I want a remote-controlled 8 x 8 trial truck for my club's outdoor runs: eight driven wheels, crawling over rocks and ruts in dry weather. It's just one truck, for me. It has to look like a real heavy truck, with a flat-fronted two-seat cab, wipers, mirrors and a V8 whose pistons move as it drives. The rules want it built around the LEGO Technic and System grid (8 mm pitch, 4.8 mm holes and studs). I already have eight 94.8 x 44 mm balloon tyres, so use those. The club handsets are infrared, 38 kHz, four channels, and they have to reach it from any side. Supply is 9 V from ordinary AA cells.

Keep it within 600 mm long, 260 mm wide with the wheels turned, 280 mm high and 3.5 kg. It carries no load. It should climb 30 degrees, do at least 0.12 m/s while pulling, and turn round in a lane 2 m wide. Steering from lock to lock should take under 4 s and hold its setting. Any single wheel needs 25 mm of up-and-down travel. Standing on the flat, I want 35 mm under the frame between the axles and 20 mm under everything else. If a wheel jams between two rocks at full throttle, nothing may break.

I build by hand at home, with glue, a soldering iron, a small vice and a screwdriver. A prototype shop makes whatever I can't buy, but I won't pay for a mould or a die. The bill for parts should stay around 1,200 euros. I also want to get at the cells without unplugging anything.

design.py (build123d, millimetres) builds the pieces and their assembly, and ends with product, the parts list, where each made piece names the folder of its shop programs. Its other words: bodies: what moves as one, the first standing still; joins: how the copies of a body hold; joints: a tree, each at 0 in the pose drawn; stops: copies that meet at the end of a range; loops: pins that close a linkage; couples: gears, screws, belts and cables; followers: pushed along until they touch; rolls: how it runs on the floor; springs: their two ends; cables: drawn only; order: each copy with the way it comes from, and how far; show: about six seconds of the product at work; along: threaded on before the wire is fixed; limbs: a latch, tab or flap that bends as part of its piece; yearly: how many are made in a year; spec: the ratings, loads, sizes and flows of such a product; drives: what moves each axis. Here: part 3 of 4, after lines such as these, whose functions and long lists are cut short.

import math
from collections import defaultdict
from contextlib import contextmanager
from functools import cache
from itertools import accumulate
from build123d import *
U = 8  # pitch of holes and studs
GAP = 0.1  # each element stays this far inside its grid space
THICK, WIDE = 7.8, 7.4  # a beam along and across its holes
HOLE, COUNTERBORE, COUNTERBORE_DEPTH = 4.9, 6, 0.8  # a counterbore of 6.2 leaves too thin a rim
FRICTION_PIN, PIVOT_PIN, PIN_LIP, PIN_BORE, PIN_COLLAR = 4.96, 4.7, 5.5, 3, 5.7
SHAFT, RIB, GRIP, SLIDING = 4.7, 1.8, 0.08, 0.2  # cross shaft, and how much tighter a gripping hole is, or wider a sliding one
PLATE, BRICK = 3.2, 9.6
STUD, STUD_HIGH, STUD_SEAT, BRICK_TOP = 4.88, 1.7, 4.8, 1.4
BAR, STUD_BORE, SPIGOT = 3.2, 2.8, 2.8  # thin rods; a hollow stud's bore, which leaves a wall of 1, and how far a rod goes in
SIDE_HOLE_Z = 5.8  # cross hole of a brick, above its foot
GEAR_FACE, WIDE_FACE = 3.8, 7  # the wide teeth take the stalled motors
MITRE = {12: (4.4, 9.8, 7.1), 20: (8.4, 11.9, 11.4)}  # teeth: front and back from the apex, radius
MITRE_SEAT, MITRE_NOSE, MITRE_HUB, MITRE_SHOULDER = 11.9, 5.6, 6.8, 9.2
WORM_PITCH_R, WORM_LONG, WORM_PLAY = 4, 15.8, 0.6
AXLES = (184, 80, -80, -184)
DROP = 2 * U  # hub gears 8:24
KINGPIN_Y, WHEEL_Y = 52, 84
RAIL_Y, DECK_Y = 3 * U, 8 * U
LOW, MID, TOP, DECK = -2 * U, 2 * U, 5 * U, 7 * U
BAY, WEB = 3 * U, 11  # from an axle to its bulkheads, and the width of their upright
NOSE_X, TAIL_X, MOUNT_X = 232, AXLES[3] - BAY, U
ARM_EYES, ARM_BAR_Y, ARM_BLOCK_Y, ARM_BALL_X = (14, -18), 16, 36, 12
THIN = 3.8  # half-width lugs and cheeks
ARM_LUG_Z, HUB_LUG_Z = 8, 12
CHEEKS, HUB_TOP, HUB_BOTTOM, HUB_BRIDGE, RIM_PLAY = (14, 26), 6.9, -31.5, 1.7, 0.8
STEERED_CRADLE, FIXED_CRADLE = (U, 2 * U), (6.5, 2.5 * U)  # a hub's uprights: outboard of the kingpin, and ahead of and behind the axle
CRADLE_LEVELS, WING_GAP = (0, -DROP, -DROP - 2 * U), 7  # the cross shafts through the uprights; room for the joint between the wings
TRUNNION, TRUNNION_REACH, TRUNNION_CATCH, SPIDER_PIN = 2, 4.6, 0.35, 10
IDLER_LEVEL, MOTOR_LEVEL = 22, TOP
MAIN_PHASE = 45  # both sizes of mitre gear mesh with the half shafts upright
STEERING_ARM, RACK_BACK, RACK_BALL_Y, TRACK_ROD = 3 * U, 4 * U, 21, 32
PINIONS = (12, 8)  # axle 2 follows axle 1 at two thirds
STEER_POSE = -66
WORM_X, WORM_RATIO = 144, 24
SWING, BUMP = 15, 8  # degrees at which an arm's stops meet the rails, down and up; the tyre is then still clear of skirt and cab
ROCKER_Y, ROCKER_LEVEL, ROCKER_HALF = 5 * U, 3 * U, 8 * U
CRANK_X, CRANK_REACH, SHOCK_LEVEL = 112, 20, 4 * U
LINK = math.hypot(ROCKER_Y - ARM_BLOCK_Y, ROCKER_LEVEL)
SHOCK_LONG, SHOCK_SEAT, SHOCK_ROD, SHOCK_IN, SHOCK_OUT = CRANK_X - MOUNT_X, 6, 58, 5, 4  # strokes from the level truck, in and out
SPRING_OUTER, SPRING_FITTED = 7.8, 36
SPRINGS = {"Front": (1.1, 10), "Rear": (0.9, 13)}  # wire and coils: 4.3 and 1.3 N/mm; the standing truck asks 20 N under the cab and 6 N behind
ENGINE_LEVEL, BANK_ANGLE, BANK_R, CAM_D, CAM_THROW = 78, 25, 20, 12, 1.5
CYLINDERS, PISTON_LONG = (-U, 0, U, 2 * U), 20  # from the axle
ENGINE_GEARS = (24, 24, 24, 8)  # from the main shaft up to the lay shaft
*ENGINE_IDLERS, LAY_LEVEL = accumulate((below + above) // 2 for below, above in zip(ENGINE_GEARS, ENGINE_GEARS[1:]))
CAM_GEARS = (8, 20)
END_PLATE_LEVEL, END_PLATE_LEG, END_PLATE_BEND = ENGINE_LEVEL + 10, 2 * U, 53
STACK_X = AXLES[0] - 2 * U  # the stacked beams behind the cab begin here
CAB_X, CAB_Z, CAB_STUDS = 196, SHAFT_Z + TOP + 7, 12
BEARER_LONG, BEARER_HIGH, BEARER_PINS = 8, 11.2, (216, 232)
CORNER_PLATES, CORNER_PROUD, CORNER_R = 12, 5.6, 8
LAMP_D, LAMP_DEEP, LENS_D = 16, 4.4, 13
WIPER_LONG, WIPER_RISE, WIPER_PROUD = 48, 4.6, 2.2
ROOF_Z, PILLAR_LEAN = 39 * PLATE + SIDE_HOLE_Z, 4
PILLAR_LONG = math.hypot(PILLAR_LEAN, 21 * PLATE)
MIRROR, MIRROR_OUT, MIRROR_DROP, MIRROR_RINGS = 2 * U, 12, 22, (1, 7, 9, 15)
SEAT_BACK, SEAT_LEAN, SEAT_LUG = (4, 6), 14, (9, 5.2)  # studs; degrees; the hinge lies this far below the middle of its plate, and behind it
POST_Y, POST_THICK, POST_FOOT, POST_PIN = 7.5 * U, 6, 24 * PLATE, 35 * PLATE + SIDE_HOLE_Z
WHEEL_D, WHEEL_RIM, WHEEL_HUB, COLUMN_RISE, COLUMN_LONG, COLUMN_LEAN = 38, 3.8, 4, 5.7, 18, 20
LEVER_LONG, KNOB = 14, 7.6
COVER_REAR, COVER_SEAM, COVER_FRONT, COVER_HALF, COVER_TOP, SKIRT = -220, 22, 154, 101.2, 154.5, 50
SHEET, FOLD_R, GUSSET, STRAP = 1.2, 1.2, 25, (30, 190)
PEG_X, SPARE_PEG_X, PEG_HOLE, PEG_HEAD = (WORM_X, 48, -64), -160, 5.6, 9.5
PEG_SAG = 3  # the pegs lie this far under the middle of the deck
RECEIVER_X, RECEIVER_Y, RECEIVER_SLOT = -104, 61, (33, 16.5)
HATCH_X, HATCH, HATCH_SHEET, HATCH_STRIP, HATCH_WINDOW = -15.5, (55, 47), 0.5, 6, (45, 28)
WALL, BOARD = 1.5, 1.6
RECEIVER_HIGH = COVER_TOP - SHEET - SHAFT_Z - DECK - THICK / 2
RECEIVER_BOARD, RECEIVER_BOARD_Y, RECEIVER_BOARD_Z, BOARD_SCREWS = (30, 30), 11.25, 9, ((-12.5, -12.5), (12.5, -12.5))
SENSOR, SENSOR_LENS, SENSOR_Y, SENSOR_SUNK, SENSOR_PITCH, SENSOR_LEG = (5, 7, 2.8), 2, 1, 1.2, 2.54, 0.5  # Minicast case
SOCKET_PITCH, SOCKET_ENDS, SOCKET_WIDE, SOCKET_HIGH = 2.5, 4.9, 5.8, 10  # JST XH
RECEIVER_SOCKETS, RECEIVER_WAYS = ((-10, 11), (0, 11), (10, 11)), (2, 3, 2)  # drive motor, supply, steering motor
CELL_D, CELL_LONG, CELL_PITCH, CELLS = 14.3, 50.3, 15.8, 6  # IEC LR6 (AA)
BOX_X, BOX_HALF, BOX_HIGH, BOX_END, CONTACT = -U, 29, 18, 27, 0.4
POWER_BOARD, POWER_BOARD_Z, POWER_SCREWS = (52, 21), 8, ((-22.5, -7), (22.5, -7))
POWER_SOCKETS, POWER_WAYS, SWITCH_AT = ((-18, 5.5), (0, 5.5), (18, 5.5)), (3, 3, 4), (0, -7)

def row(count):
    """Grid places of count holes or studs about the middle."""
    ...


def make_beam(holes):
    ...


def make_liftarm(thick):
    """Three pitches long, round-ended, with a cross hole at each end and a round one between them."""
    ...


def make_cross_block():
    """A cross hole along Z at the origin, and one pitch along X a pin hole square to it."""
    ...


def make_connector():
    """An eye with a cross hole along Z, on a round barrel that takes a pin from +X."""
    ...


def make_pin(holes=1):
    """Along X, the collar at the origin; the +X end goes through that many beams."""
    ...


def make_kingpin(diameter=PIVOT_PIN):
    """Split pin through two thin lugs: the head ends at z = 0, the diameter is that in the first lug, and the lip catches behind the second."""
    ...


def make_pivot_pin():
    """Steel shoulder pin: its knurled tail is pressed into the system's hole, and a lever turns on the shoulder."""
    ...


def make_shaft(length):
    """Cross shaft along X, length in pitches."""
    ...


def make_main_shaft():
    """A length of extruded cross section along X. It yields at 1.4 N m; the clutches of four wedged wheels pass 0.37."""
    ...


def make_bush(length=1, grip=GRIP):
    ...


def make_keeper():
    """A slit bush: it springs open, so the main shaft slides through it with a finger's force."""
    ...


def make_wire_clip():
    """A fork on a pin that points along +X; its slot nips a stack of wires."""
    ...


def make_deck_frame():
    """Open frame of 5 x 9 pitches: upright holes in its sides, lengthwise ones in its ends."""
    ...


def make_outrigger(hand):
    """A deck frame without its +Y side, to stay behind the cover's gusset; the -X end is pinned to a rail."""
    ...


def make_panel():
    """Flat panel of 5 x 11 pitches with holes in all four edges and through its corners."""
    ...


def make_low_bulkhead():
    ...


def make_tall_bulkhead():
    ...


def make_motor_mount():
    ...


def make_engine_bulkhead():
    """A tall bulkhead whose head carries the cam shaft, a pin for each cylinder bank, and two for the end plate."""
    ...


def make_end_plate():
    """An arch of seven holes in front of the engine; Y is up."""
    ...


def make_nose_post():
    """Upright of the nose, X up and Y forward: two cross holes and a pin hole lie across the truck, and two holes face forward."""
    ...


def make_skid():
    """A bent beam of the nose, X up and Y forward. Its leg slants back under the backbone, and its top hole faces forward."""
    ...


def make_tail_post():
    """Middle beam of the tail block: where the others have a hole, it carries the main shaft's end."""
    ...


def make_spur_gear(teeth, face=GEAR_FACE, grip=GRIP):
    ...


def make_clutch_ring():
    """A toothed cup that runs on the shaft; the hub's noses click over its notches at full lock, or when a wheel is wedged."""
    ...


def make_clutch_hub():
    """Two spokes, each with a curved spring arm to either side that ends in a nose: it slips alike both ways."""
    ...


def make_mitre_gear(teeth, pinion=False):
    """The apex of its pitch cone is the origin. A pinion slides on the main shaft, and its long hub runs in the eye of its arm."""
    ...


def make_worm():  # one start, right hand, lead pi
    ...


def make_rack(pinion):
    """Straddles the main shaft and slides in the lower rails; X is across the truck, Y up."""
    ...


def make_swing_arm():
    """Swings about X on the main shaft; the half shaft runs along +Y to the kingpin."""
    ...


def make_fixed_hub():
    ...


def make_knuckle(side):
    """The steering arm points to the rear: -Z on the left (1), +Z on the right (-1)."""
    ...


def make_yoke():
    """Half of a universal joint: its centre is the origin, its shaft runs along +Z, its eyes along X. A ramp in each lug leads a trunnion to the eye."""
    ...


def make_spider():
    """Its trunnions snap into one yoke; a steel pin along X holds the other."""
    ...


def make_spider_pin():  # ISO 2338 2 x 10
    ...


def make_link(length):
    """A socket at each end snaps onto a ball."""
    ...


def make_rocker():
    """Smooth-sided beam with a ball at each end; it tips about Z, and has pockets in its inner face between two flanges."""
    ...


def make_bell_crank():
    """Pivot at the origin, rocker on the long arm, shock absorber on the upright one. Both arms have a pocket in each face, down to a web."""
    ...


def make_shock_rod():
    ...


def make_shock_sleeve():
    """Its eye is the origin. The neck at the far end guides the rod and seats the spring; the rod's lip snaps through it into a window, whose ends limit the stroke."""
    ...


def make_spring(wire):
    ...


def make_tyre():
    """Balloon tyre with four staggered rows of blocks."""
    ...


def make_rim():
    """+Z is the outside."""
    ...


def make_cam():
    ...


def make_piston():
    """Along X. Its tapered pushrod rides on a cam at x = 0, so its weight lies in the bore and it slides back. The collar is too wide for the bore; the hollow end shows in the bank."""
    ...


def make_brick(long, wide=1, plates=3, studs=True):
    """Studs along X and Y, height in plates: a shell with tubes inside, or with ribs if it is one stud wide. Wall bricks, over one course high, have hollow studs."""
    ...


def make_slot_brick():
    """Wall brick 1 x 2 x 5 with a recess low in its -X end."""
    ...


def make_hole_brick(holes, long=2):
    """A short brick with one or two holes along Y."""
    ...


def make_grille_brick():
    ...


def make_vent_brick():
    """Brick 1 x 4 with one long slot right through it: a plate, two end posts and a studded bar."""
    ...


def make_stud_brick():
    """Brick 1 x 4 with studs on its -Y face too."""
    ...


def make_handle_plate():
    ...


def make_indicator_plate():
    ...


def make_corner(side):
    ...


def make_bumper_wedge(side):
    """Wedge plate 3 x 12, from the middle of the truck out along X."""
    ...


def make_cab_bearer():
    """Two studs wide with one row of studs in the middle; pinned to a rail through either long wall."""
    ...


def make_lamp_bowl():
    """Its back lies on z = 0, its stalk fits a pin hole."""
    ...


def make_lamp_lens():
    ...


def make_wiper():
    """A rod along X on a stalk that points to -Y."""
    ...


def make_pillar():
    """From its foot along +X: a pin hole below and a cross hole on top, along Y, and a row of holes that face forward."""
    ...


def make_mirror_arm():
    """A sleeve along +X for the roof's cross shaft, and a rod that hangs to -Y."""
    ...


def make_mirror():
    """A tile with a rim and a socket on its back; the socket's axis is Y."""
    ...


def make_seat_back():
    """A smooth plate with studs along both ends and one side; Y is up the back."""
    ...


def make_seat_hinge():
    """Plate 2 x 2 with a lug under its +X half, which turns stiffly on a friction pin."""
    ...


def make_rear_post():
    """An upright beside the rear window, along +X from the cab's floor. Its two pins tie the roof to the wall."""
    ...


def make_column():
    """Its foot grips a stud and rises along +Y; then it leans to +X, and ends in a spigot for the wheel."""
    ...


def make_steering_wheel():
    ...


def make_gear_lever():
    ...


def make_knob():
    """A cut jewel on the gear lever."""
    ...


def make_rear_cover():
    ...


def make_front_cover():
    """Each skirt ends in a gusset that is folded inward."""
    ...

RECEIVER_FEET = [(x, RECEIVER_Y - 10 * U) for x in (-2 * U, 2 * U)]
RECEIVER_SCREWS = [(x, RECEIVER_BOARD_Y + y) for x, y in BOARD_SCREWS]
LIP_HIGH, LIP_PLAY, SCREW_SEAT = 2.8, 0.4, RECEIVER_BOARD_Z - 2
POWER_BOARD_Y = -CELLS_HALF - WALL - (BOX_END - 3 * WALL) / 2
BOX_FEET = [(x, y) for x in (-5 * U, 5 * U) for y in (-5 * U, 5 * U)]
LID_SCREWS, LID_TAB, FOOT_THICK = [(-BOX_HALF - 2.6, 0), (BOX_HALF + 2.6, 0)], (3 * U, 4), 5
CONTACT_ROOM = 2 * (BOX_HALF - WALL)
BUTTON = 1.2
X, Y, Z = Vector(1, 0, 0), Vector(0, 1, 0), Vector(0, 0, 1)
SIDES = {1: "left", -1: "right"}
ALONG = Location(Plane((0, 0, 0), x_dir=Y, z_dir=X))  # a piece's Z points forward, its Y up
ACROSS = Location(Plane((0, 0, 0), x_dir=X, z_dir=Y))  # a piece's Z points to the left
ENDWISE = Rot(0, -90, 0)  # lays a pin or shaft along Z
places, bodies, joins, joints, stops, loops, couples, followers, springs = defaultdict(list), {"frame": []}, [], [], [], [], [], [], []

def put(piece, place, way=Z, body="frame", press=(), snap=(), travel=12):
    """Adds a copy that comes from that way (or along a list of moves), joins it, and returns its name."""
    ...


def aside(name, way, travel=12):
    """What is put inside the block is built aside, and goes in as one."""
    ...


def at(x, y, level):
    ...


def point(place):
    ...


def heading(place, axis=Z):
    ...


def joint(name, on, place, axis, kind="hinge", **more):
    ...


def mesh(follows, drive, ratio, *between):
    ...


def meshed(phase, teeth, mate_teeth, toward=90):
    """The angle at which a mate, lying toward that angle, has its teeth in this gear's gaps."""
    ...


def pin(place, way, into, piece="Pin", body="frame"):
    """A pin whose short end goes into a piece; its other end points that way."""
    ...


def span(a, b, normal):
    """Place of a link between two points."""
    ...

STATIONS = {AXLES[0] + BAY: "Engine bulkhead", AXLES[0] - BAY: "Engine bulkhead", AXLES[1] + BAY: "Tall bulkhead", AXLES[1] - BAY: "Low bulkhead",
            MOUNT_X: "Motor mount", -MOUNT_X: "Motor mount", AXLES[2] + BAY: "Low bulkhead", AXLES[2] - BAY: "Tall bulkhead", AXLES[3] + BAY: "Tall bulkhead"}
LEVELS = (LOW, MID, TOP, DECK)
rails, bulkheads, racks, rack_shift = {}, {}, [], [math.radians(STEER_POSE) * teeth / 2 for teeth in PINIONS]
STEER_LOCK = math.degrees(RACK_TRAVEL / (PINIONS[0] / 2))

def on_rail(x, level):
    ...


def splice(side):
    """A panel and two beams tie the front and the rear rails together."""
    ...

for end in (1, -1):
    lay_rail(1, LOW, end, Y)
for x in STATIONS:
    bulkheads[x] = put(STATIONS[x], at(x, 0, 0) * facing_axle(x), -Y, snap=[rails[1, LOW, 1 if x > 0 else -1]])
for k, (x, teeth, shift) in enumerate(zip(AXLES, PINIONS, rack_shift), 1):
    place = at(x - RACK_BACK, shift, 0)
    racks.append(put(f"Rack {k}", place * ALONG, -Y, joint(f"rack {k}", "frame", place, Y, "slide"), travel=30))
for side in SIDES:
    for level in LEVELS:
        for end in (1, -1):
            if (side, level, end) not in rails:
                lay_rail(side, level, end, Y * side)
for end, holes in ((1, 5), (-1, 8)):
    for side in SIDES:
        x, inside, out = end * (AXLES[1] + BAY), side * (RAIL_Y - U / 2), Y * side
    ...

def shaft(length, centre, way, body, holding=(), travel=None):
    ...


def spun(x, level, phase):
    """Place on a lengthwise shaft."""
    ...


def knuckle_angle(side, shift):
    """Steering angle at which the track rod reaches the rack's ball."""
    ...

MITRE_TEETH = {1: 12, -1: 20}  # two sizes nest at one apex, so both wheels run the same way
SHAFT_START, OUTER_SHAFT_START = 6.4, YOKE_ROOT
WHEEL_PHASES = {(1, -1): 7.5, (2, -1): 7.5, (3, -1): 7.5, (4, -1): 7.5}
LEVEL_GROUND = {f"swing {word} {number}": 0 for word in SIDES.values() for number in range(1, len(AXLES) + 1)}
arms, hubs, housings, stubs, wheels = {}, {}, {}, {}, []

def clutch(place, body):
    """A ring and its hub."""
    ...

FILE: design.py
for number, x in enumerate(AXLES, 1):
    for side, word in SIDES.items():
        tag, steered, out = f"{word} {number}", number <= len(PINIONS), Y * side
        base = at(x, 0, 0) * Rot(0, 0, 90 - 90 * side)
        angle = knuckle_angle(side, rack_shift[number - 1]) if steered else 0
        hub = base * Pos(0, KINGPIN_Y, 0) * Rot(0, 0, angle)
        wheel_axis = heading(hub, Y)
        arm = joint(f"swing {tag}", "frame", base, X * side, range=[-SWING, BUMP], holds_by="load", lifted=True)  # the ground moves it, between the rails
        half = joint(f"half shaft {tag}", arm, base, Y)
        carrier = joint(f"steer {tag}", arm, hub, Z) if steered else arm
        outer = joint(f"hub shaft {tag}", carrier, hub, wheel_axis * side) if steered else half
        wheel = joint(f"wheel {tag}", carrier, hub * Pos(0, WHEEL_Y - KINGPIN_Y, -DROP), wheel_axis * side)
        stub = hub * Pos(0, 0, -DROP) * ACROSS * Rot(0, 0, WHEEL_PHASES.get((number, side), 7.5))
        with aside(f"half-axle {tag}", out, 60):
            arms[number, side] = put("Swing arm", base, Z, arm)
            pinion, crown = [put(f"Mitre {kind} {MITRE_TEETH[side]}", base * turn, [X * -side * 4.2, Z * 24], body)
                             for kind, turn, body in (("pinion", ALONG * Rot(0, 0, MAIN_PHASE), f"pinion {tag}"), ("gear", ACROSS, half))]
            if steered:
                yoke = put("Yoke", base * Pos(0, KINGPIN_Y, 0) * Location(Plane((0, 0, 0), x_dir=Z, z_dir=-Y)), out, half, travel=20)
                shaft(5, base * ACROSS * Pos(0, 0, SHAFT_START + 2.5 * U), -out, half, [crown, yoke])
                cross_body = joint(f"spider {tag}", half, hub, Z)
                spider = put("Spider", hub * ACROSS, out, cross_body, snap=[yoke])
                fork = put("Yoke", hub * ACROSS, wheel_axis, outer)
                put("Spider pin", hub * ALONG * Pos(0, 0, -SPIDER_PIN / 2), heading(hub, X), cross_body, press=[spider])
                loops.append({"between": [cross_body, outer], "at": point(hub * Pos(TRUNNION_REACH, 0, 0)), "axis": list(heading(hub, X))})
            hubs[number, side] = hub
            housing = put(f"Knuckle {word}" if steered else "Fixed hub", hub * ALONG, wheel_axis, carrier, travel=30)
            housings[number, side] = housing, carrier
            for way, y in ((1, 0 if steered else -U), (-1, 0)):
                put("Kingpin" if steered else "Hub pin", hub * Pos(0, y, 0) * Rot(90 - 90 * way, 0, 0) * Pos(0, 0, HUB_LUG_Z + THIN / 2 + GAP), Z * way, arm,
                    snap=[arms[number, side], housing])  # it clicks through both lugs, and a knuckle turns freely on it
            between = Pos(0, 0, sum(CHEEKS) / 2)
            with aside(f"drop gears {tag}", heading(hub, X), 24):
                big, driven = clutch(stub * between, wheel)
                small = put("Gear 8", hub * ACROSS * between, wheel_axis, outer)
            if steered:
                shaft(3, hub * ACROSS * Pos(0, 0, OUTER_SHAFT_START + 1.5 * U), wheel_axis, outer, [fork, small])
            else:
                shaft(9, base * ACROSS * Pos(0, 0, SHAFT_START + 4.5 * U), out, half, [crown, small])
            stubs[number, side] = stub, wheel, shaft(5, stub * Pos(0, 0, CHEEKS[0] - 2 + 2.5 * U), wheel_axis, wheel, [driven])
        joint(f"pinion {tag}", arm, base, X)
        loops.append({"between": [f"pinion {tag}", "drive"], "at": point(base * Pos(MITRE_SEAT - 2, 0, 0) * Rot(MAIN_PHASE, 0, 0) * Pos(0, SHAFT / 2, 0)), "axis": list(X)})
        mesh(half, f"pinion {tag}", -1, crown, pinion)
        mesh(wheel, outer, -8 / 24, big, small)
        stops += [{"joint": arm, "at": limit, "between": [arms[number, side], rails[side, level, 1 if x > 0 else -1]]} for limit, level in ((-SWING, LOW), (BUMP, MID))]

# Main shaft, and the motor gears 12:20 with an idler between them. The shaft slides in from the rear, and only the engine's gear and the keepers are tight on it
idler_phase = meshed(MAIN_PHASE, 20, 24)
motor_phase = meshed(idler_phase, 24, 12)
ENGINE_GEAR_X = AXLES[0] + BAY + U
main_gear = put("Gear 20", spun(0, 0, MAIN_PHASE), -Z, "drive", travel=40)
engine_gear = put("Gear 24", spun(ENGINE_GEAR_X, 0, MAIN_PHASE), -Z, "drive", travel=40)
keepers = [put("Keeper", spun(x, 0, MAIN_PHASE), -Z, "drive", travel=40) for x in (ENGINE_GEAR_X + U, *[x - RACK_BACK - U for x in AXLES[:2]])]
put("Main shaft", at((NOSE_X + TAIL_X) / 2, 0, 0) * Rot(MAIN_PHASE, 0, 0), -X, "drive", press=[engine_gear, *keepers], travel=NOSE_X - TAIL_X + U)
for name, level in (("idler", IDLER_LEVEL), ("drive motors", MOTOR_LEVEL)):
    joint(name, "frame", at(0, 0, level), X)
idler = put("Idler gear", spun(0, IDLER_LEVEL, idler_phase), Z, "idler", travel=60)
shaft(3, spun(0, IDLER_LEVEL, idler_phase), X, "idler", [idler], 24)
motor_gear = put("Gear 12", spun(0, MOTOR_LEVEL, motor_phase), Z, "drive motors", travel=40)
motor_shaft = shaft(5, spun(0, MOTOR_LEVEL, motor_phase), X, "drive motors", [motor_gear], 36)
mesh("idler", "drive", -20 / 24, idler, main_gear)
mesh("drive motors", "idler", -24 / 12, motor_gear, idler)

# Steering: worm, slip clutch, and a shaft with a pinion over each rack
steer_phase, CLUTCH_X = STEER_POSE - 90, AXLES[1] + BAY + U
lay_phase = meshed(steer_phase, 24, 24)
STEER_LEFT, STEER_AHEAD, STEER_RIGHT = [-WORM_RATIO * (way * STEER_LOCK - STEER_POSE) for way in (-1, 0, 1)]  # turns of the worm, in degrees
joint("steering", "frame", at(WORM_X, 0, DECK), Y, range=[STEER_RIGHT, STEER_LEFT], after=LEVEL_GROUND)
joint("pinion shaft", "frame", at(0, 0, MID), X)
joint("worm wheel", "frame", at(0, 0, TOP), X)
pinions = [put(f"Gear {teeth}", spun(x - RACK_BACK, MID, steer_phase), Z, "pinion shaft", travel=60) for x, teeth in zip(AXLES, PINIONS)]
steer_gear = put("Gear 24", spun(CLUTCH_X, MID, steer_phase), Z, "pinion shaft", travel=60)
shaft(16, spun(AXLES[1] + BAY - U / 2, MID, steer_phase), X, "pinion shaft", [*pinions, steer_gear], 200)
with aside("clutch", Z, 40):
    clutch_ring, clutch_hub = clutch(spun(CLUTCH_X, TOP, lay_phase), "worm wheel")
worm_wheel = put("Gear 24", spun(WORM_X, TOP, lay_phase), Z, "worm wheel", travel=40)
collar = put("Bush", spun(WORM_X + U, TOP, lay_phase), Z, "worm wheel", travel=40)
shaft(8, spun(AXLES[1] + BAY + 3.5 * U, TOP, lay_phase), -X, "worm wheel", [clutch_hub, worm_wheel, collar])
for k, (teeth, pinion, rack) in enumerate(zip(PINIONS, pinions, racks), 1):
    mesh(f"rack {k}", "pinion shaft", math.radians(teeth / 2), rack, pinion)
mesh("pinion shaft", "worm wheel", -1, steer_gear, clutch_ring)
for number, (x, shift) in enumerate(zip(AXLES, rack_shift), 1):
    for side, word in SIDES.items():
        inner, outer = at(x - RACK_BACK, side * RACK_BALL_Y + shift, 0), hubs[number, side] * Pos(-side * STEERING_ARM, 0, 0)
        rod = joint(f"track rod {word} {number}", f"rack {number}", inner, (outer.position - inner.position).normalized(), "ball")
        put("Track rod", span(inner, outer, Z), [Z * 6, Y * side * 60], rod, snap=[racks[number - 1]])
        loops.append({"between": [rod, f"steer {word} {number}"], "type": "ball", "at": point(outer)})

# Drive motors, face to face on one shaft; their leads have opposite poles, so both turn it the same way
drives = []
for end in (1, -1):
    flange, way = end * (MOUNT_X + U / 2), X * end
    pins = [pin(at(flange, y, MOTOR_LEVEL), way, bulkheads[end * MOUNT_X]) for y in (U, -U)]
    seat = at(flange + end * GAP, 0, MOTOR_LEVEL) * Rot(0, 0, 90 - 90 * end) * ALONG
    with aside(f"drive motor {end}", [way * 10, Z * 50]):
        motor = [put("Drive motor", seat, snap=pins), put("Drive motor output", seat * Rot(0, 0, end * motor_phase), -way, "drive motors", press=[motor_shaft])]
    drives.append({"joint": "drive", "by": motor, "rated": 0.22, "peak": 0.6, "speed": 525})  # 12:20 through two meshes of 95 %

# Tail block: five upright beams on four cross shafts
posts = [put("Beam 10" if y else "Tail post", at(TAIL_X, y, (LOW + DECK) / 2) * Location(Plane((0, 0, 0), x_dir=Z, z_dir=Y)), -X) for y in row(5)]
for level in LEVELS:
    tie = shaft(9, at(TAIL_X, 0, level) * ACROSS, Y, "frame", [posts[2]])
    for side in SIDES:
        put("Bush", at(TAIL_X, side * (RAIL_Y + U), level) * ACROSS, Y * side, press=[tie])

# Suspension: each pair of wheels hangs on a rocker, which a bell crank springs against a level shock absorber
for end, pair in ((1, (1, 2)), (-1, (4, 3))):
    for side, word in SIDES.items():
        tag, out = f"{word} {'front' if end > 0 else 'rear'}", Y * side
        anchor, pivot, knee = at(end * MOUNT_X, side * RAIL_Y, SHOCK_LEVEL), at(end * CRANK_X, side * RAIL_Y, MID), at(end * CRANK_X, side * RAIL_Y, SHOCK_LEVEL)
        middle = at(end * (CRANK_X + CRANK_REACH), side * ROCKER_Y, ROCKER_LEVEL)
        crank = joint(f"bell crank {tag}", "frame", pivot, Y * -end)
        rocker = joint(f"rocker {tag}", crank, middle, Y)  # crank and rocker follow the two arms, whose stops end their travel
        sleeve = joint(f"shock sleeve {tag}", crank, knee, Y)
        rod = joint(f"shock rod {tag}", sleeve, knee, X * end, "slide")
        lying = lambda place, way: place * Location(Plane((0, 0, 0), x_dir=X * way, z_dir=Y))
        with aside(f"shock absorber {tag}", out, 20):
            plunger = put("Shock rod", lying(anchor, end), Z, rod)
            coil = put("Front spring" if end > 0 else "Rear spring", anchor * Location(Plane((end * SHOCK_SEAT, 0, 0), z_dir=X * end)), X * end, rod, travel=60)
            eye = put("Shock sleeve", lying(knee, -end), X * end, sleeve, snap=[plunger], travel=20)
        seats = [point(anchor * Pos(end * x, 0, 0)) for x in (SHOCK_SEAT, SHOCK_SEAT + SPRING_FITTED)]
        springs.append({"copy": coil, "from": [rod, seats[0]], "to": [sleeve, seats[1]]})
        loops.append({"between": [rod, "frame"], "at": point(anchor), "axis": list(Y)})
        put("Half bush", anchor * Pos(out * 0.75 * U) * ACROSS, out, press=[bulkheads[end * MOUNT_X]])
        facing = Location(Plane((0, 0, 0), x_dir=X, z_dir=out))
        sunk = facing * Pos(0, 0, THICK / 2 - COUNTERBORE_DEPTH)  # a pivot pin's shoulder stops on the floor of the counterbore
        with aside(f"bell crank {tag} with its pins", out):
            lever = put("Bell crank", pivot * Pos(out * U) * Location(Plane((0, 0, 0), x_dir=X * end, z_dir=Y * -end)), out, crank)
            for place, body, holder in ((pivot, "frame", rails[side, MID, end]), (knee, sleeve, eye)):
                put("Pivot pin", place * sunk, out, body, press=[holder], travel=16)
        with aside(f"rocker {tag} with its pin", out):
            beam = put("Rocker", middle * facing, out, rocker)
            put("Pivot pin", middle * Pos(out * -U) * sunk, out, crank, press=[lever], travel=16)
        for number, way in zip(pair, (end, -end)):
            top, foot = middle * Pos(way * ROCKER_HALF, 0, 0), at(AXLES[number - 1] + way * ARM_BALL_X, side * ARM_BLOCK_Y, 0)
            link = joint(f"link {word} {number}", rocker, top, (foot.position - top.position).normalized(), "ball")
            put("Suspension link", span(top, foot, X), [X * way * 4.4, Z * 90], link, snap=[beam])
            loops.append({"between": [link, f"swing {word} {number}"], "type": "ball", "at": point(foot)})
for side in SIDES:
    splice(side)

# Deck frames reach out to the cover: they carry pegs, boxes and wire clips, and back its thin skirt over the tyres. The left outrigger holds the steering motor
worm_phase = 270 + WORM_RATIO * (lay_phase - 90)
worm_place = lambda y: at(WORM_X, y, DECK) * ACROSS * Rot(0, 0, worm_phase)
worm = put("Worm", worm_place(0), Z, "steering", travel=20)
thrust = [put("Long bush", worm_place(side * (RAIL_Y + WORM_LONG / 2 - U / 2) / 2), Z, "steering") for side in SIDES]
worm_shaft = shaft(9, worm_place(U), Y, "steering", [worm, *thrust])
mesh("worm wheel", "steering", 1 / WORM_RATIO, worm_wheel, worm)
decks = {}
for x in (*PEG_X, RECEIVER_X, SPARE_PEG_X, -3 * U, (PEG_X[0] + PEG_X[1]) // 2):
    for side in SIDES:
        motorised = x == WORM_X and side > 0
        free = [x + dx for dx in (U, -U, 0) if x + dx and not (x + dx in STATIONS and on_rail(x + dx, DECK))]  # holes that no bulkhead takes
        pins = [pin(at(hole, side * (RAIL_Y + U / 2), DECK), Y * side, rails[side, DECK, 1 if hole > 0 else -1], "Long pin" if motorised else "Pin") for hole in free[:2]]
        place = at(x, side * DECK_Y, DECK) * Location(Plane((0, 0, 0), x_dir=Y * side, z_dir=Z * -side if x == WORM_X else Z))
        decks[x, side] = put(f"Outrigger {SIDES[side]}" if x == WORM_X else "Deck frame", place, Y * side, travel=20, **{"press" if motorised else "snap": pins})
        if motorised:
            seat = at(WORM_X, RAIL_Y + 1.5 * U + GAP, DECK) * ACROSS
            with aside("steering motor", [Y * 8.4, Z * 30]):
                motor = [put("Steering motor", seat, snap=pins), put("Steering motor output", seat * Rot(0, 0, worm_phase), -Y, "steering", press=[worm_shaft])]
            drives.append({"joint": "steering", "by": motor, "rated": 0.036, "peak": 0.11, "speed": 1650})  # at the worm, which locks itself

# Dummy V8 engine. Gears climb its front bulkhead to a lay shaft, which turns the cam shaft from behind
phase, level, gear, driver = MAIN_PHASE, 0, engine_gear, "drive"
CAM_GEAR_X = AXLES[0] - BAY - U
for k, (below, teeth) in enumerate(zip(ENGINE_GEARS, ENGINE_GEARS[1:]), 1):
    level, phase = level + (below + teeth) // 2, meshed(phase, below, teeth)
    last = level == LAY_LEVEL
    body = joint("lay shaft" if last else f"engine idler {k}", "frame", at(0, 0, level), X)
    wheel = put(f"Gear {teeth}", spun(ENGINE_GEAR_X, level, phase), Z, body, travel=80)
    mate = put(f"Gear {CAM_GEARS[0]}", spun(CAM_GEAR_X, level, phase), Z, body, travel=40) if last else put("Bush", spun(ENGINE_GEAR_X - 2 * U, level, phase), Y, body, travel=3)
    length = 9 if last else 3
    shaft(length, spun(ENGINE_GEAR_X - (length - 1) * U / 2, level, phase), X, body, [wheel, mate])
    mesh(body, driver, -below / teeth, wheel, gear)
    gear, driver = wheel, body
phase = meshed(phase, *CAM_GEARS)
throws = [phase + turn for turn in (0, 180, 90, 270)]
joint("engine", "frame", at(0, 0, ENGINE_LEVEL), X)
cam_gear, collar = [put(piece, spun(x, ENGINE_LEVEL, phase), Z, "engine", travel=30) for piece, x in (("Cam gear", CAM_GEAR_X), ("Bush", CAM_GEAR_X + 2 * U))]
for piece, x in (("Beam 3", AXLES[0] - BAY), ("End plate", AXLES[0] + BAY)):
    pins = [pin(at(x + U / 2, y, END_PLATE_LEVEL), X, bulkheads[x], "Blue pin") for y in (U, -U)]
    put(piece, at(x + U, 0, END_PLATE_LEVEL) * ALONG, [X * 8.4, Z * 20], snap=pins)
cams = [put("Cam", spun(AXLES[0] + dx, ENGINE_LEVEL, throw), Z, "engine", travel=30) for dx, throw in zip(CYLINDERS, throws)]
shaft(8, spun(AXLES[0] - U / 2, ENGINE_LEVEL, phase), X, "engine", [cam_gear, collar, *cams])
mesh("engine", driver, -CAM_GEARS[0] / CAM_GEARS[1], cam_gear, mate)

for side, word in SIDES.items():
    bore = at(AXLES[0], 0, ENGINE_LEVEL) * Rot(side * (BANK_ANGLE - 90), 0, 0)
    pins = [pin(bore * Pos(dx, 0, BANK_R - U / 2), heading(bore), bulkheads[AXLES[0] + dx], "Blue pin") for dx in (BAY, -BAY)]
    with aside(f"cylinder bank {word}", heading(bore), 30):
        put("Cylinder bank", bore * Pos(0, 0, BANK_R), snap=pins)
        for k, (dx, throw, cam) in enumerate(zip(CYLINDERS, throws, cams), 1):
            lift = CAM_THROW * math.cos(math.radians(throw - 90 + side * (90 - BANK_ANGLE)))
            foot = bore * Pos(dx, 0, CAM_D / 2 + lift)
            body = joint(f"piston {word} {k}", "frame", foot, heading(bore), "slide", range=[-CAM_THROW - lift - GAP, CAM_THROW - lift + GAP])
            followers.append({"joint": body, "between": [put("Piston", foot * Rot(0, 0, 90) * ENDWISE, -heading(bore), body, travel=PISTON_LONG), cam], "toward": -1})

# Stacked beams tie the two upper rails together between cover and cab
for side in SIDES:
    out, layer = Y * side, lambda x, number, level: at(STACK_X + x * U, side * (RAIL_Y + number * U), level) * ACROSS
    ends = []
    for level in (TOP, DECK):
        pins = [pin(layer(x, 0.5, level), out, rails[side, level, 1], "Stack pin") for x in range(3)]
        put("Beam 5", layer(1, 1, level), out, press=pins, travel=20)
        put("Beam 3", layer(2, 2, level), out, snap=pins[1:])
        ends.append(pins[0])
    put("Beam 3", layer(0, 2, (TOP + DECK) / 2) * Rot(0, 0, 90), out, snap=ends)

# Nose: nine uprights on two cross shafts, two of them bent back as skids, behind two cross beams
nose = lambda y: at(NOSE_X, y, 0) * Location(Plane((0, 0, 0), x_dir=Z, z_dir=Y))
posts, skids = [put("Nose post", nose(0), X)], []
for side in SIDES:
    put("Beam 5", nose(side * U), X)
    skids.append(put("Skid", nose(side * 2 * U), X, travel=40))
    put("Beam 3", nose(side * RAIL_Y), X)
    dowel = pin(at(NOSE_X, side * (RAIL_Y + U / 2), MID), Y * side, rails[side, MID, 1])
    posts.append(put("Nose post", nose(side * (RAIL_Y + U)), Y * side, snap=[dowel]))
for level in (LOW, U):
    shaft(9, at(NOSE_X, 0, level) * ACROSS, Y, "frame", posts)
for level, holders in ((-U, zip(posts, (0, RAIL_Y + U, -RAIL_Y - U))), (MID, zip(skids, (2 * U, -2 * U)))):
    pins = [pin(at(NOSE_X + U / 2, y, level), X, holder) for holder, y in holders]
    put("Beam 9", at(NOSE_X + U, 0, level) * ALONG, X, snap=pins)

# A cradle on each hub takes the knocks that would reach its joint and pins: uprights ahead of and behind the axle, tied together under it
for (number, side), (housing, body) in housings.items():
    hub, steered = hubs[number, side], number <= len(PINIONS)
    out, half = STEERED_CRADLE if steered else FIXED_CRADLE
    ahead, inward, (top, middle, bottom) = heading(hub, X), -heading(hub, Y), CRADLE_LEVELS
    upright = lambda x, level, y=out: hub * Pos(x, y, level) * Location(Plane((0, 0, 0), x_dir=Z, z_dir=X))
    entry, length = ahead if steered else X * (1 if number % 2 else -1), round(2 * half / U) + 2
    upper = shaft(length, upright(0, middle), entry, body, [housing])
    for way in (1, -1):
        put("Hub upright", upright(way * half, (top + middle) / 2), ahead * way, body, press=[housing, upper], travel=14)
    liftarms = [put("Thin liftarm", upright(way * (half + 0.75 * U), (middle + bottom) / 2), ahead * way, body, press=[upper], travel=6) for way in (1, -1)]
    blocks = [put("Cross block", upright(way * half, bottom), -Z, body) for way in (1, -1)]
    shaft(length, upright(0, bottom), entry, body, liftarms + blocks)
    pins = [pin(upright(way * half, bottom + U, out - U / 2), inward, holder, body=body) for way, holder in zip((1, -1), blocks)]
    if steered:
        eyes = [put("Connector", upright(way * half, bottom + U, out - 2 * U) * Rot(0, 0, -90), [inward * 8.4, -Z * 20], body, snap=[dowel]) for way, dowel in zip((1, -1), pins)]
        shaft(length - 1, upright(0, bottom + U, out - 2 * U), entry, body, eyes)
    else:
        put("Beam 8", hub * Pos(0, out - U, bottom + U) * ACROSS, [inward * 8.4, -Z * 20], body, snap=pins)

# Wheels
for (number, side), (stub, body, axle) in stubs.items():
    centre = stub * Pos(0, 0, WHEEL_Y - KINGPIN_Y)
    with aside(f"{body} with tyre", heading(stub), 40):
        rim = put("Rim", centre, Z, body, press=[axle])
        tyre = put("Tyre", centre, heading(stub), body, snap=[rim], travel=50)  # the beads drop in behind the flanges
    if number == len(AXLES) and side > 0:
        wheels.append([body, tyre])

# Cab. Places are counted in studs from its rear and its middle, and in plates from its floor
CAB = Pos(CAB_X, 0, CAB_Z)
BRICK_SIZES, studs_at = {}, {}


def lay(piece, i, j, level, size, plates=3, side=1, facing=None):
    """Presses a brick of size (along, across) onto the studs under it; facing turns its -Y face that way."""
    along, across = size
    if piece in ("Grey", "Yellow", "Black", "Smooth grey", "Smooth black"):
        long, wide, smooth = max(size), min(size), piece.startswith("Smooth")
        kind = "tile" if smooth else "plate" if plates == 1 else "brick"
        piece = f"{piece.split()[-1].title()} {kind} {wide}x{long}" + (f"x{plates // 3}" if plates > 3 else "")
        BRICK_SIZES[piece] = (long, wide, plates, not smooth)
    j = j if side > 0 else -j - across
    cells = [(i + a, j + b) for a in range(along) for b in range(across)]
    turn = math.degrees(math.atan2(facing.Y, facing.X)) + 90 if facing else 90 * (across > along)
    under = sorted({studs_at[(*cell, level)] for cell in cells if (*cell, level) in studs_at})
    name = put(piece, CAB * Pos((i + along / 2) * U, (j + across / 2) * U, level * PLATE) * Rot(0, 0, turn), Z, press=under, travel=3)
    studs_at.update({(*cell, level + plates): name for cell in cells})
    return name


def course(level, plates, *pieces):
    """A course across the cab's front, laid from the right to the left: (piece, studs) each."""
    j, names = -sum(width for _, width in pieces) // 2, []
    for piece, width in pieces:
        names.append(lay(piece, CAB_STUDS - 1, j, level, (1, width), plates, facing=X))
        j += width
    return names


bearers = []
for side in SIDES:
    pins = [pin(at(x, side * (RAIL_Y + U / 2), TOP), Y * side, rails[side, TOP, 1]) for x in BEARER_PINS]
    bearers.append(put("Cab bearer", CAB * Pos(U + BEARER_LONG * U / 2, side * (RAIL_Y + 1.5 * U), -BEARER_HIGH), Y * side, snap=pins))

with aside("cab", [Z * 2.5, X * 120]):
    # Floor, with a notch for the engine
    wings = {side: lay("Grey", 0, 4, 0, (12, 8), 1, side) for side in SIDES}
    joins.extend([wing, bearer, "press"] for wing, bearer in zip(wings.values(), bearers))
    middle = [lay("Grey", i, -4, 0, (4, 8), 1) for i in (4, 8)]
    for side in SIDES:
        lay("Grey", 4, 0, 1, (8, 12), 1, side)
        lay("Grey", 0, 4, 1, (4, 8), 1, side)

    # Seats, dashboard, steering wheel and gear lever
    for side in SIDES:
        lay("Grey", 1, 7, 2, (4, 4), 9, side)
        lay("Smooth grey", 3, 7, 11, (2, 4), 1, side)
        holder = lay("Hinge brick", 1, 9 * side - 1, 11, (1, 1))
        axis = CAB * Pos(1.5 * U, side * 9 * U, 11 * PLATE + SIDE_HOLE_Z)
        leaning = axis * Rot(0, -SEAT_LEAN, 0) * ALONG * Pos(0, *SEAT_LUG)
        dowel = pin(axis, Y, holder)
        leaf = put("Seat hinge", leaning, [Y * 8.2, Z * 70], snap=[dowel])
        put("Seat back", leaning * Pos(0, (SEAT_BACK[1] - 2) * U / 2, PLATE), heading(leaning), press=[leaf], travel=3)
    dash = [lay("Yellow", i, 6, 2, (1, 4), 15, side) for side in SIDES for i in (9, 10)]
    stud_top = 17 * PLATE + STUD_HIGH
    column_foot = CAB * Pos(9.5 * U, 7.5 * U, stud_top - STUD_HIGH)
    column = put("Steering column", column_foot * Location(Plane((0, 0, 0), x_dir=-X, z_dir=Y)), Z, press=[dash[0]], travel=4)
    hub = column_foot * Pos(0, 0, COLUMN_RISE) * Rot(0, -COLUMN_LEAN, 0) * Pos(0, 0, COLUMN_LONG)
    put("Steering wheel", hub, heading(hub), press=[column], travel=6)
    console = lay("Black", 8, 4, 2, (1, 1), 15)
    lever = put("Gear lever", CAB * Pos(8.5 * U, 4.5 * U, stud_top + LEVER_LONG / 2 - SPIGOT) * ENDWISE, Z, press=[console], travel=4)
    put("Gear knob", CAB * Pos(8.5 * U, 4.5 * U, stud_top + LEVER_LONG - SPIGOT), Z, press=[lever], travel=4)

    # Grille
    course(2, 1, *[("Yellow", 12)] * 2)
    course(3, 1, *[("Black", 10)] * 2)
    course(4, 1, ("Black", 8), ("Black", 4), ("Black", 8))
    course(5, 1, *[("Yellow", 10)] * 2)
    ribbed, plain, holed = ("Grille brick", 2), ("Black", 1), ("Hole brick", 2)
    course(6, 3, plain, ribbed, ribbed, ("Vent brick", 4), ribbed, ("Vent brick", 4), ribbed, ribbed, plain)
    course(9, 1, *[("Yellow", 10)] * 2)
    lamp_row = course(10, 3, plain, ribbed, holed, *[ribbed] * 5, holed, ribbed, plain)
    course(13, 1, *[("Black", 10)] * 2)
    course(14, 3, ("Yellow", 8), ("Yellow", 4), ("Yellow", 8))
    course(17, 1, *[("Black", 10)] * 2)
    wiper_row = course(18, 3, ("Black", 6), holed, ("Black", 4), holed, ("Black", 4), holed)
    course(21, 1, *[("Smooth black", studs) for studs in (4, 6, 6, 4)])
    for holder, y in ((lamp_row[2], -6 * U), (lamp_row[-3], 6 * U)):
        lamp = CAB * Pos(CAB_STUDS * U, y, 10 * PLATE + SIDE_HOLE_Z) * ALONG
        bowl = put("Lamp bowl", lamp, X, press=[holder])
        put("Lamp lens", lamp * Pos(0, 0, LAMP_DEEP - 1.6), X, press=[bowl], travel=4)
    for holder, y in zip(wiper_row[1::2], (-3 * U, 3 * U, 9 * U)):
        put("Wiper", CAB * Pos(CAB_STUDS * U, y, 18 * PLATE + SIDE_HOLE_Z) * Rot(-WIPER_RISE, 0, -90), X, press=[holder])

    # Doors, front corners and rear wall
    feet, lintels = {}, {}
    for side, word in SIDES.items():
        out = Y * side
        lay("Yellow", 2, 11, 2, (2, 1), 1, side)
        lay("Yellow", 4, 11, 2, (5, 1), 1, side)
        lay("Indicator plate", 9, 11, 2, (2, 1), 1, side, out)
        lay("Yellow", 4, 11, 3, (6, 1), 15, side)
        lay("Yellow", 2, 11, 3, (2, 1), 1, side)
        lay("Door handle", 2, 11, 4, (2, 1), 1, side, out)
        lay("Yellow", 2, 11, 5, (2, 1), 1, side)
        lay("Yellow", 2, 11, 6, (2, 1), 12, side)
        lay("Black", 2, 11, 18, (8, 1), 3, side)
        lay("Black", 2, 11, 21, (4, 1), 1, side)
        lay("Smooth black", 6, 11, 21, (4, 1), 1, side)
        lay("Smooth black", 2, 11, 22, (4, 1), 1, side)
        lay("Yellow", 10, 10, 3, (1, 2), CORNER_PLATES, side)
        lay(f"Corner block {word}", 11, 10, 3, (1, 2), CORNER_PLATES, side, X)
        for level, colour in ((15, "Yellow"), (16, "Yellow"), (17, "Black")):
            lay(colour, 10, 10, level, (2, 2), 1, side)
        feet[side] = lay("Hole brick", 10, 10, 18, (2, 1), 3, side)
        lay("Slot brick", 0, 11, 2, (2, 1), 15, side)
        lay("Yellow", 0, 7, 2, (1, 4), 15, side)
        lay("Yellow", 0, 8, 17, (1, 4), 3, side)
        lay("Yellow", 1, 11, 17, (1, 1), 3, side)
    lay("Yellow", 0, -8, 17, (1, 16))
    for side in SIDES:
        lay("Black", 0, 7, 20, (1, 5), 15, side)
        lay("Black", 1, 11, 20, (1, 1), 15, side)
        lay("Black", 0, 11, 35, (2, 1), 3, side)
        lay("Black", 0, 9, 35, (1, 2), 3, side)
        lintels[side] = lay("Two hole brick", 0, 7, 35, (1, 2), 3, side)
        lay("Black", 0, 7, 38, (1, 4), 1, side)
        lay("Black", 0, 11, 38, (2, 1), 1, side)

    # Roof: four panels between two beams
    roof = lambda x, y: CAB * Pos(x, y, ROOF_Z)
    ROOF_MID, ROOF_PINS = 5.5 * U, (2.5 * U, 8.5 * U)
    with aside("roof", Z, 4):
        last = put("Roof beam", roof(ROOF_MID, -10.5 * U) * ACROSS)
        eaves, panels = {-1: last}, []
        for y in range(-10 * U, 10 * U + 1, 5 * U):
            pins = [pin(roof(x, y), Y, last) for x in ROOF_PINS]
            last = put("Roof panel", roof(ROOF_MID, y + 2.5 * U), Y, snap=pins) if y < 10 * U else put("Roof beam", roof(ROOF_MID, y + U / 2) * ACROSS, Y, snap=pins)
            panels.append(last)
        eaves[1] = last
        for side in SIDES:
            pins = [pin(roof(x, side * 11 * U), Y * side, eaves[side]) for x in (U / 2, 1.5 * U)]
            put("Two hole brick", CAB * Pos(U, side * 11.5 * U, 39 * PLATE), Y * side, snap=pins, press=[studs_at[0, 11 if side > 0 else -12, 39]])

    # Posts beside the rear window
    for side, panel in ((1, panels[3]), (-1, panels[0])):
        put("Rear post", CAB * Pos(-POST_THICK / 2 - GAP, side * POST_Y, 0) * Location(Plane((0, 0, 0), x_dir=Z, z_dir=X)), -X, snap=[panel, lintels[side]])

    # Front pillars and mirrors
    lean = Rot(0, -math.degrees(math.asin(PILLAR_LEAN / PILLAR_LONG)), 0)
    for side in SIDES:
        out, foot_place = Y * side, CAB * Pos(11 * U, side * 11.5 * U, 18 * PLATE + SIDE_HOLE_Z)
        dowel = pin(foot_place * Pos(out * -U / 2), out, feet[side])
        pillar = put("Pillar", foot_place * lean * Location(Plane((0, 0, 0), x_dir=Z, z_dir=X)), out, snap=[dowel])
        head = foot_place * lean * Pos(0, 0, PILLAR_LONG)
        cross_shaft = shaft(4, head * Pos(out * U / 2) * ACROSS, out, "frame", [pillar])
        sleeve = head * Pos(out * U / 2) * Location(Plane((0, 0, 0), x_dir=out, z_dir=X * side))
        arm = put("Mirror arm", sleeve, out, press=[cross_shaft], travel=18)
        put("Mirror", sleeve * Pos(MIRROR_OUT, -MIRROR_DROP, 0) * Rot(0, 90 - 90 * side, 0), -heading(head), press=[arm])

    # Bumper: two wedge plates with their studs forward, and the number plate
    upright = lambda plates, y, z=-U / 2: CAB * Pos(11 * U + plates * PLATE, y, z) * ALONG
    wedges = []
    for side, word in SIDES.items():
        hanger = put("Stud brick", CAB * Pos(10.5 * U, side * 4 * U, -BRICK) * Rot(0, 0, 90), -Z, press=[wings[side], middle[1]], travel=3)
        backing = put("Grey plate 1x12", upright(0, side * 6 * U), X, press=[hanger], travel=3)
        wedges.append(put(f"Bumper wedge {word}", upright(1, 0, 0), X, press=[backing], travel=3))
    put("Grey tile 1x6", upright(2, 0), X, press=wedges, travel=3)
    BRICK_SIZES.update({"Grey plate 1x12": (12, 1, 1, True), "Grey tile 1x6": (6, 1, 1, False)})

# Receivers and battery box, on the deck frames
DECK_TOP = DECK + THICK / 2
CONNECTORS = {2: "Lead connector", 3: "Supply connector", 4: "Battery connector"}
receivers, plugs = {}, defaultdict(list)


def connect(board, place, sockets, ways):
    """Solders the headers to a board, and notes where each wire leaves its plug."""
    for (x, y), count in zip(sockets, ways):
        joins.append([put(CONNECTORS[count], place * Pos(x, y, BOARD)), board, "solder"])
        plugs[board].append([(place * Pos(x + (k - (count - 1) / 2) * SOCKET_PITCH, y, BOARD + SOCKET_HIGH)).position for k in range(count)])


for side, word in SIDES.items():
    place = at(RECEIVER_X, side * RECEIVER_Y, DECK_TOP) * Rot(0, 0, 90 + 90 * side)
    pins = [pin(place * Pos(x, y, 0), Z, decks[RECEIVER_X, side]) for x, y in RECEIVER_FEET]
    with aside(f"receiver {word}", Z):
        put("Receiver base", place, snap=pins)
        with aside(f"receiver board {word}", Z):
            seat = place * Pos(0, RECEIVER_BOARD_Y, RECEIVER_BOARD_Z)
            receivers[side] = put("Receiver board", seat)
            connect(receivers[side], seat, RECEIVER_SOCKETS, RECEIVER_WAYS)
            joins.append([put("IR sensor", place * Pos(0, SENSOR_Y, RECEIVER_BOARD_Z + BOARD)), receivers[side], "solder"])
        top = put("Receiver top", place, travel=35)
        for x, y in RECEIVER_SCREWS:
            put("Long screw", place * Pos(x, y, SCREW_SEAT) * Rot(180, 0, 0), -Z, travel=18)
        joins.append([put("Receiver dome", place * Pos(0, 0, RECEIVER_HIGH), travel=8), top, "glue"])

BOX = at(BOX_X, 0, DECK_TOP)
pins = [pin(BOX * Pos(x, y, 0), Z, decks[PEG_X[1] if x > 0 else PEG_X[2], 1 if y > 0 else -1]) for x, y in BOX_FEET]
with aside("battery box", Z):
    tray = put("Battery tray", BOX, snap=pins)
    with aside("switch board", Z, 15):
        seat = BOX * Pos(0, POWER_BOARD_Y, POWER_BOARD_Z)
        switch_board = put("Switch board", seat)
        connect(switch_board, seat, POWER_SOCKETS, POWER_WAYS)
    for x, y in POWER_SCREWS:
        put("Short screw", BOX * Pos(x, POWER_BOARD_Y + y, POWER_BOARD_Z + BOARD), travel=16)
    cell_y, cell_z = lambda k: (k - (CELLS - 1) / 2) * CELL_PITCH, WALL + CELL_D / 2
    wall = lambda end, k: BOX * Pos(end * CONTACT_ROOM / 2, cell_y(k), cell_z) * Location(Plane((0, 0, 0), x_dir=Y, z_dir=X * -end))
    for piece, end, k in [("Plus contact", 1, 0), *[("Link contact", 1 if k % 2 else -1, k + 0.5) for k in range(CELLS - 1)], ("Minus contact", 1, CELLS - 1)]:
        joins.append([put(piece, wall(end, k), Z, travel=16), tray, "glue"])
    for k in range(CELLS):
        way = -1 if k % 2 else 1
        put("Cell", BOX * Pos(way * (CONTACT_ROOM / 2 - BUTTON - CELL_LONG), cell_y(k), cell_z) * Location(Plane((0, 0, 0), z_dir=X * way)), Z, travel=18)
    put("Battery lid", BOX * Pos(0, 0, BOX_HIGH), travel=5)
    for x, y in LID_SCREWS:
        put("Short screw", BOX * Pos(x, y, BOX_HIGH + WALL))

# Wire clips in the deck frames' holes lead the loom round the battery lid: along the left side, and across ahead of the receivers
LANE_X, LANE_Y, MOTOR_LANE_Y = 10 * U, DECK_Y, 11 * U
CLIPS = [(14 * U, MOTOR_LANE_Y, X), (LANE_X, 5 * U, Y), *[(x * U, LANE_Y, X) for x in (8, -1, -6)], *[(-LANE_X, side * 4 * U, Y) for side in SIDES]]
for x, y, way in CLIPS:
    frame, = [name for (middle, side), name in decks.items() if abs(middle - x) == 2 * U and side * y > 0]
    put("Wire clip", at(x, y, DECK + U / 2) * Location(Plane((0, 0, 0), x_dir=-Z, z_dir=way)), snap=[frame])

# Cover, hatches and pegs
COVER = Pos(0, 0, COVER_TOP)
limbs = []
with aside("cover", Z, 60):
    strap = put("Seam strap", COVER * Pos(COVER_SEAM, 0, -2 * SHEET))
    halves = [put(piece, COVER, Z, travel=55) for piece in ("Rear cover", "Front cover")]
    joins.extend([half, strap, "glue"] for half in halves)
    for side, word in SIDES.items():
        hatch = put("Hatch", COVER * Pos(HATCH_X, side * COVER_HALF, HATCH[1] / 2 - SKIRT) * Location(Plane((0, 0, 0), x_dir=X * -side, z_dir=Y * side)), Y * side, travel=3)
        joins.append([hatch, halves[0], "glue"])
        fold = HATCH[1] / 2 - HATCH_STRIP
        limbs.append({"name": f"hatch {word}", "of": hatch, "box": [[-HATCH[0], -HATCH[1], -1], [HATCH[0], fold, 1]],
                      "at": [HATCH_X, side * (COVER_HALF + HATCH_SHEET / 2), COVER_TOP - SKIRT + HATCH[1] - HATCH_STRIP], "axis": [side, 0, 0], "range": [0, 100]})
for x in PEG_X:
    for side in SIDES:
        put("Peg", at(x, side * COVER_HALF, DECK - PEG_SAG) * Rot(0, 0, 90 * side), Y * side, snap=[decks[x, side]])

# ---------------------------------------------------------------- parts list
GREY, DARK, BLACK, YELLOW = "#a3a8ab plastic", "#55595c plastic", "#131415 plastic", "#f0cb0c plastic"
TAN, RED, BLUE, PALE = "#cdb98a plastic", "#c0201c plastic", "#1c55a8 plastic", "#c4c7b8 plastic"
ABS, POM = "ABS", "acetal (POM)"
NYLON, RESIN = "PA12", "resin"  # dyed powder prints for what bears load or snaps, smooth pigmented resin for the cab
PARTS = {}  # name: (function, its arguments, the product's entry)
CATALOGUE = {"beam 3": 32523, "beam 5": 32316, "beam 7": 32524, "beam 9": 40490, "beam 11": 32525, "thin liftarm 3": 6632, "cross block": 6536,
             "friction pin": 2780, "long friction pin": 6558, "bush": 3713, "half bush": 32123, "balloon tyre 94.8 x 44": 54120,
             "axle 3": 4519, "axle 4": 3705, "axle 5": 32073, "axle 6": 3706, "axle 7": 44294, "axle 8": 3707, "axle 9": 60485, "axle 16": 50451,
             "spur gear 8": 10928, "spur gear 12": 69778, "spur gear 24": 3648,
             "brick 1x1": 3005, "brick 1x2": 3004, "brick 1x4": 3010, "brick 1x6": 3009, "brick 1x8": 3008, "brick 1x16": 2465,
             "plate 1x2": 3023, "plate 1x4": 3710, "plate 1x5": 78329, "plate 1x8": 3460, "plate 1x10": 4477, "plate 1x12": 60479, "plate 2x2": 3022,
             "tile 1x4": 2431, "tile 1x6": 6636, "tile 2x4": 87079,
             "brick 1x1 with hole": 6541, "brick 1x2 with hole": 3700, "brick 1x2 with two holes": 32000, "grille brick 1x2": 2877}  # design numbers of the stock elements


def made(name, function, arguments=(), finish=GREY, material=NYLON, folder=None, **more):
    PARTS[name] = function, arguments, {"folder": folder or name.lower().replace(" ", "_"), "material": material, "finish": finish, **more}


def bought(name, function, arguments, sold_as, **more):
    PARTS[name] = function, arguments, {"bought": sold_as, **more}


def stock(name, function, arguments, element, finish=GREY, material=ABS):
    bought(name, function, arguments, f"LEGO {CATALOGUE[element]} {element}", finish=finish, material=material)


for holes in (26, 29):
    made(f"Rail {holes}", make_beam, (holes,))
for holes in (8, 10):
    made(f"Beam {holes}", make_beam, (holes,))
for holes in (3, 5, 9, 11):
    stock(f"Beam {holes}", make_beam, (holes,), f"beam {holes}")
for length in (3, 4, 5, 6, 7, 8, 9, 16):
    stock(f"Shaft {length}", make_shaft, (length,), f"axle {length}", BLACK if length in (4, 8) else GREY, POM)
made("Main shaft", make_main_shaft, (), "anodised aluminium", "aluminium 6061-T6")
stock("Half bush", make_bush, (0.5,), "half bush")
stock("Bush", make_bush, (1,), "bush")
made("Long bush", make_bush, (1.5,))
made("Keeper", make_keeper)
made("Wire clip", make_wire_clip, (), BLACK)
stock("Pin", make_pin, (), "friction pin", BLACK, POM)
stock("Blue pin", make_pin, (), "friction pin", BLUE, POM)
stock("Long pin", make_pin, (2,), "long friction pin", BLUE, POM)
stock("Stack pin", make_pin, (2,), "long friction pin", BLACK, POM)
made("Pivot pin", make_pivot_pin, (), "stainless steel", "stainless steel 303")
made("Kingpin", make_kingpin, (), BLUE)
made("Hub pin", make_kingpin, (FRICTION_PIN,), BLUE)
made("Low bulkhead", make_low_bulkhead)
made("Tall bulkhead", make_tall_bulkhead)
made("Motor mount", make_motor_mount)
made("Engine bulkhead", make_engine_bulkhead)
made("Nose post", make_nose_post)
made("Skid", make_skid)
made("Tail post", make_tail_post)
made("Deck frame", make_deck_frame)
made("Side panel", make_panel, (), DARK, folder="panel")
for teeth, finish in ((8, DARK), (12, BLACK), (24, DARK)):
    stock(f"Gear {teeth}", make_spur_gear, (teeth,), f"spur gear {teeth}", finish, POM)
made("Gear 20", make_spur_gear, (20, WIDE_FACE, -SLIDING), TAN)
made("Cam gear", make_spur_gear, (CAM_GEARS[1],), BLACK)
made("Idler gear", make_spur_gear, (24, WIDE_FACE), DARK)
for teeth in MITRE:
    made(f"Mitre gear {teeth}", make_mitre_gear, (teeth,), TAN)
    made(f"Mitre pinion {teeth}", make_mitre_gear, (teeth, True), TAN)
made("Clutch ring", make_clutch_ring, (), DARK)
made("Clutch hub", make_clutch_hub, (), DARK)
made("Worm", make_worm)
for number, teeth in enumerate(PINIONS, 1):
    made(f"Rack {number}", make_rack, (teeth,))
made("Swing arm", make_swing_arm)
made("Fixed hub", make_fixed_hub)
made("Hub upright", make_liftarm, (THICK,))
stock("Thin liftarm", make_liftarm, (THIN,), "thin liftarm 3")
stock("Cross block", make_cross_block, (), "cross block")
made("Connector", make_connector)
for side, word in SIDES.items():
    made(f"Outrigger {word}", make_outrigger, (side,))
    made(f"Knuckle {word}", make_knuckle, (side,))
    made(f"Corner block {word}", make_corner, (side,), BLACK, RESIN)
    made(f"Bumper wedge {word}", make_bumper_wedge, (side,), GREY, RESIN)
made("Yoke", make_yoke)
made("Spider", make_spider, (), BLACK)
bought("Spider pin", make_spider_pin, (), f"ISO2338 {TRUNNION}x{SPIDER_PIN}")
made("Track rod", make_link, (TRACK_ROD,))
made("Suspension link", make_link, (LINK,))
made("Rocker", make_rocker)
made("Bell crank", make_bell_crank)
made("Shock rod", make_shock_rod, (), BLACK)
made("Shock sleeve", make_shock_sleeve, (), DARK)
for word, (diameter, _) in SPRINGS.items():
    made(f"{word} spring", make_spring, (diameter,), "stainless steel", "stainless steel 304")
made("Rim", make_rim)
stock("Tyre", make_tyre, (), "balloon tyre 94.8 x 44", "black rubber", "rubber")
stock("Cylinder bank", make_beam, (7,), "beam 7", BLACK)
made("End plate", make_end_plate)
made("Cam", make_cam, (), RED, RESIN)
made("Piston", make_piston, (), GREY, RESIN)
for name, size in BRICK_SIZES.items():
    colour, kind = name.split(" ", 1)
    finish = {"Grey": GREY, "Yellow": YELLOW, "Black": BLACK}[colour]
    if kind in CATALOGUE:
        stock(name, make_brick, size, kind, finish)
    else:
        made(name, make_brick, size, finish, RESIN, kind.replace(" ", "_"))
made("Slot brick", make_slot_brick, (), YELLOW, RESIN)
stock("Hinge brick", make_hole_brick, (1, 1), "brick 1x1 with hole")
stock("Hole brick", make_hole_brick, (1,), "brick 1x2 with hole", BLACK)
stock("Two hole brick", make_hole_brick, (2,), "brick 1x2 with two holes", BLACK)
stock("Grille brick", make_grille_brick, (), "grille brick 1x2", BLACK)
made("Vent brick", make_vent_brick, (), BLACK, RESIN)
made("Stud brick", make_stud_brick, (), GREY, RESIN)
made("Door handle", make_handle_plate, (), GREY, RESIN)
made("Indicator plate", make_indicator_plate, (), YELLOW, RESIN)
made("Cab bearer", make_cab_bearer, (), DARK)
made("Lamp bowl", make_lamp_bowl, (), BLACK, RESIN, inside="chrome")
made("Lamp lens", make_lamp_lens, (), "clear", RESIN)
made("Wiper", make_wiper, (), "#7d817c plastic")
made("Pillar", make_pillar, (), BLACK)
made("Rear post", make_rear_post, (), BLACK)
stock("Roof beam", make_beam, (11,), "beam 11", BLACK)
made("Roof panel", make_panel, (), BLACK, folder="panel")
made("Mirror arm", make_mirror_arm, (), BLACK)
made("Mirror", make_mirror, (), BLACK)

made("Seat back", make_seat_back, (), GREY, RESIN)
made("Seat hinge", make_seat_hinge)
made("Steering column", make_column, (), BLACK)
made("Steering wheel", make_steering_wheel, (), PALE, RESIN)
made("Gear lever", make_gear_lever, (), BLACK)
made("Gear knob", make_knob, (), "#d0246e plastic", RESIN)
made("Rear cover", make_rear_cover, (), YELLOW, "PET")
made("Front cover", make_front_cover, (), YELLOW, "PET")
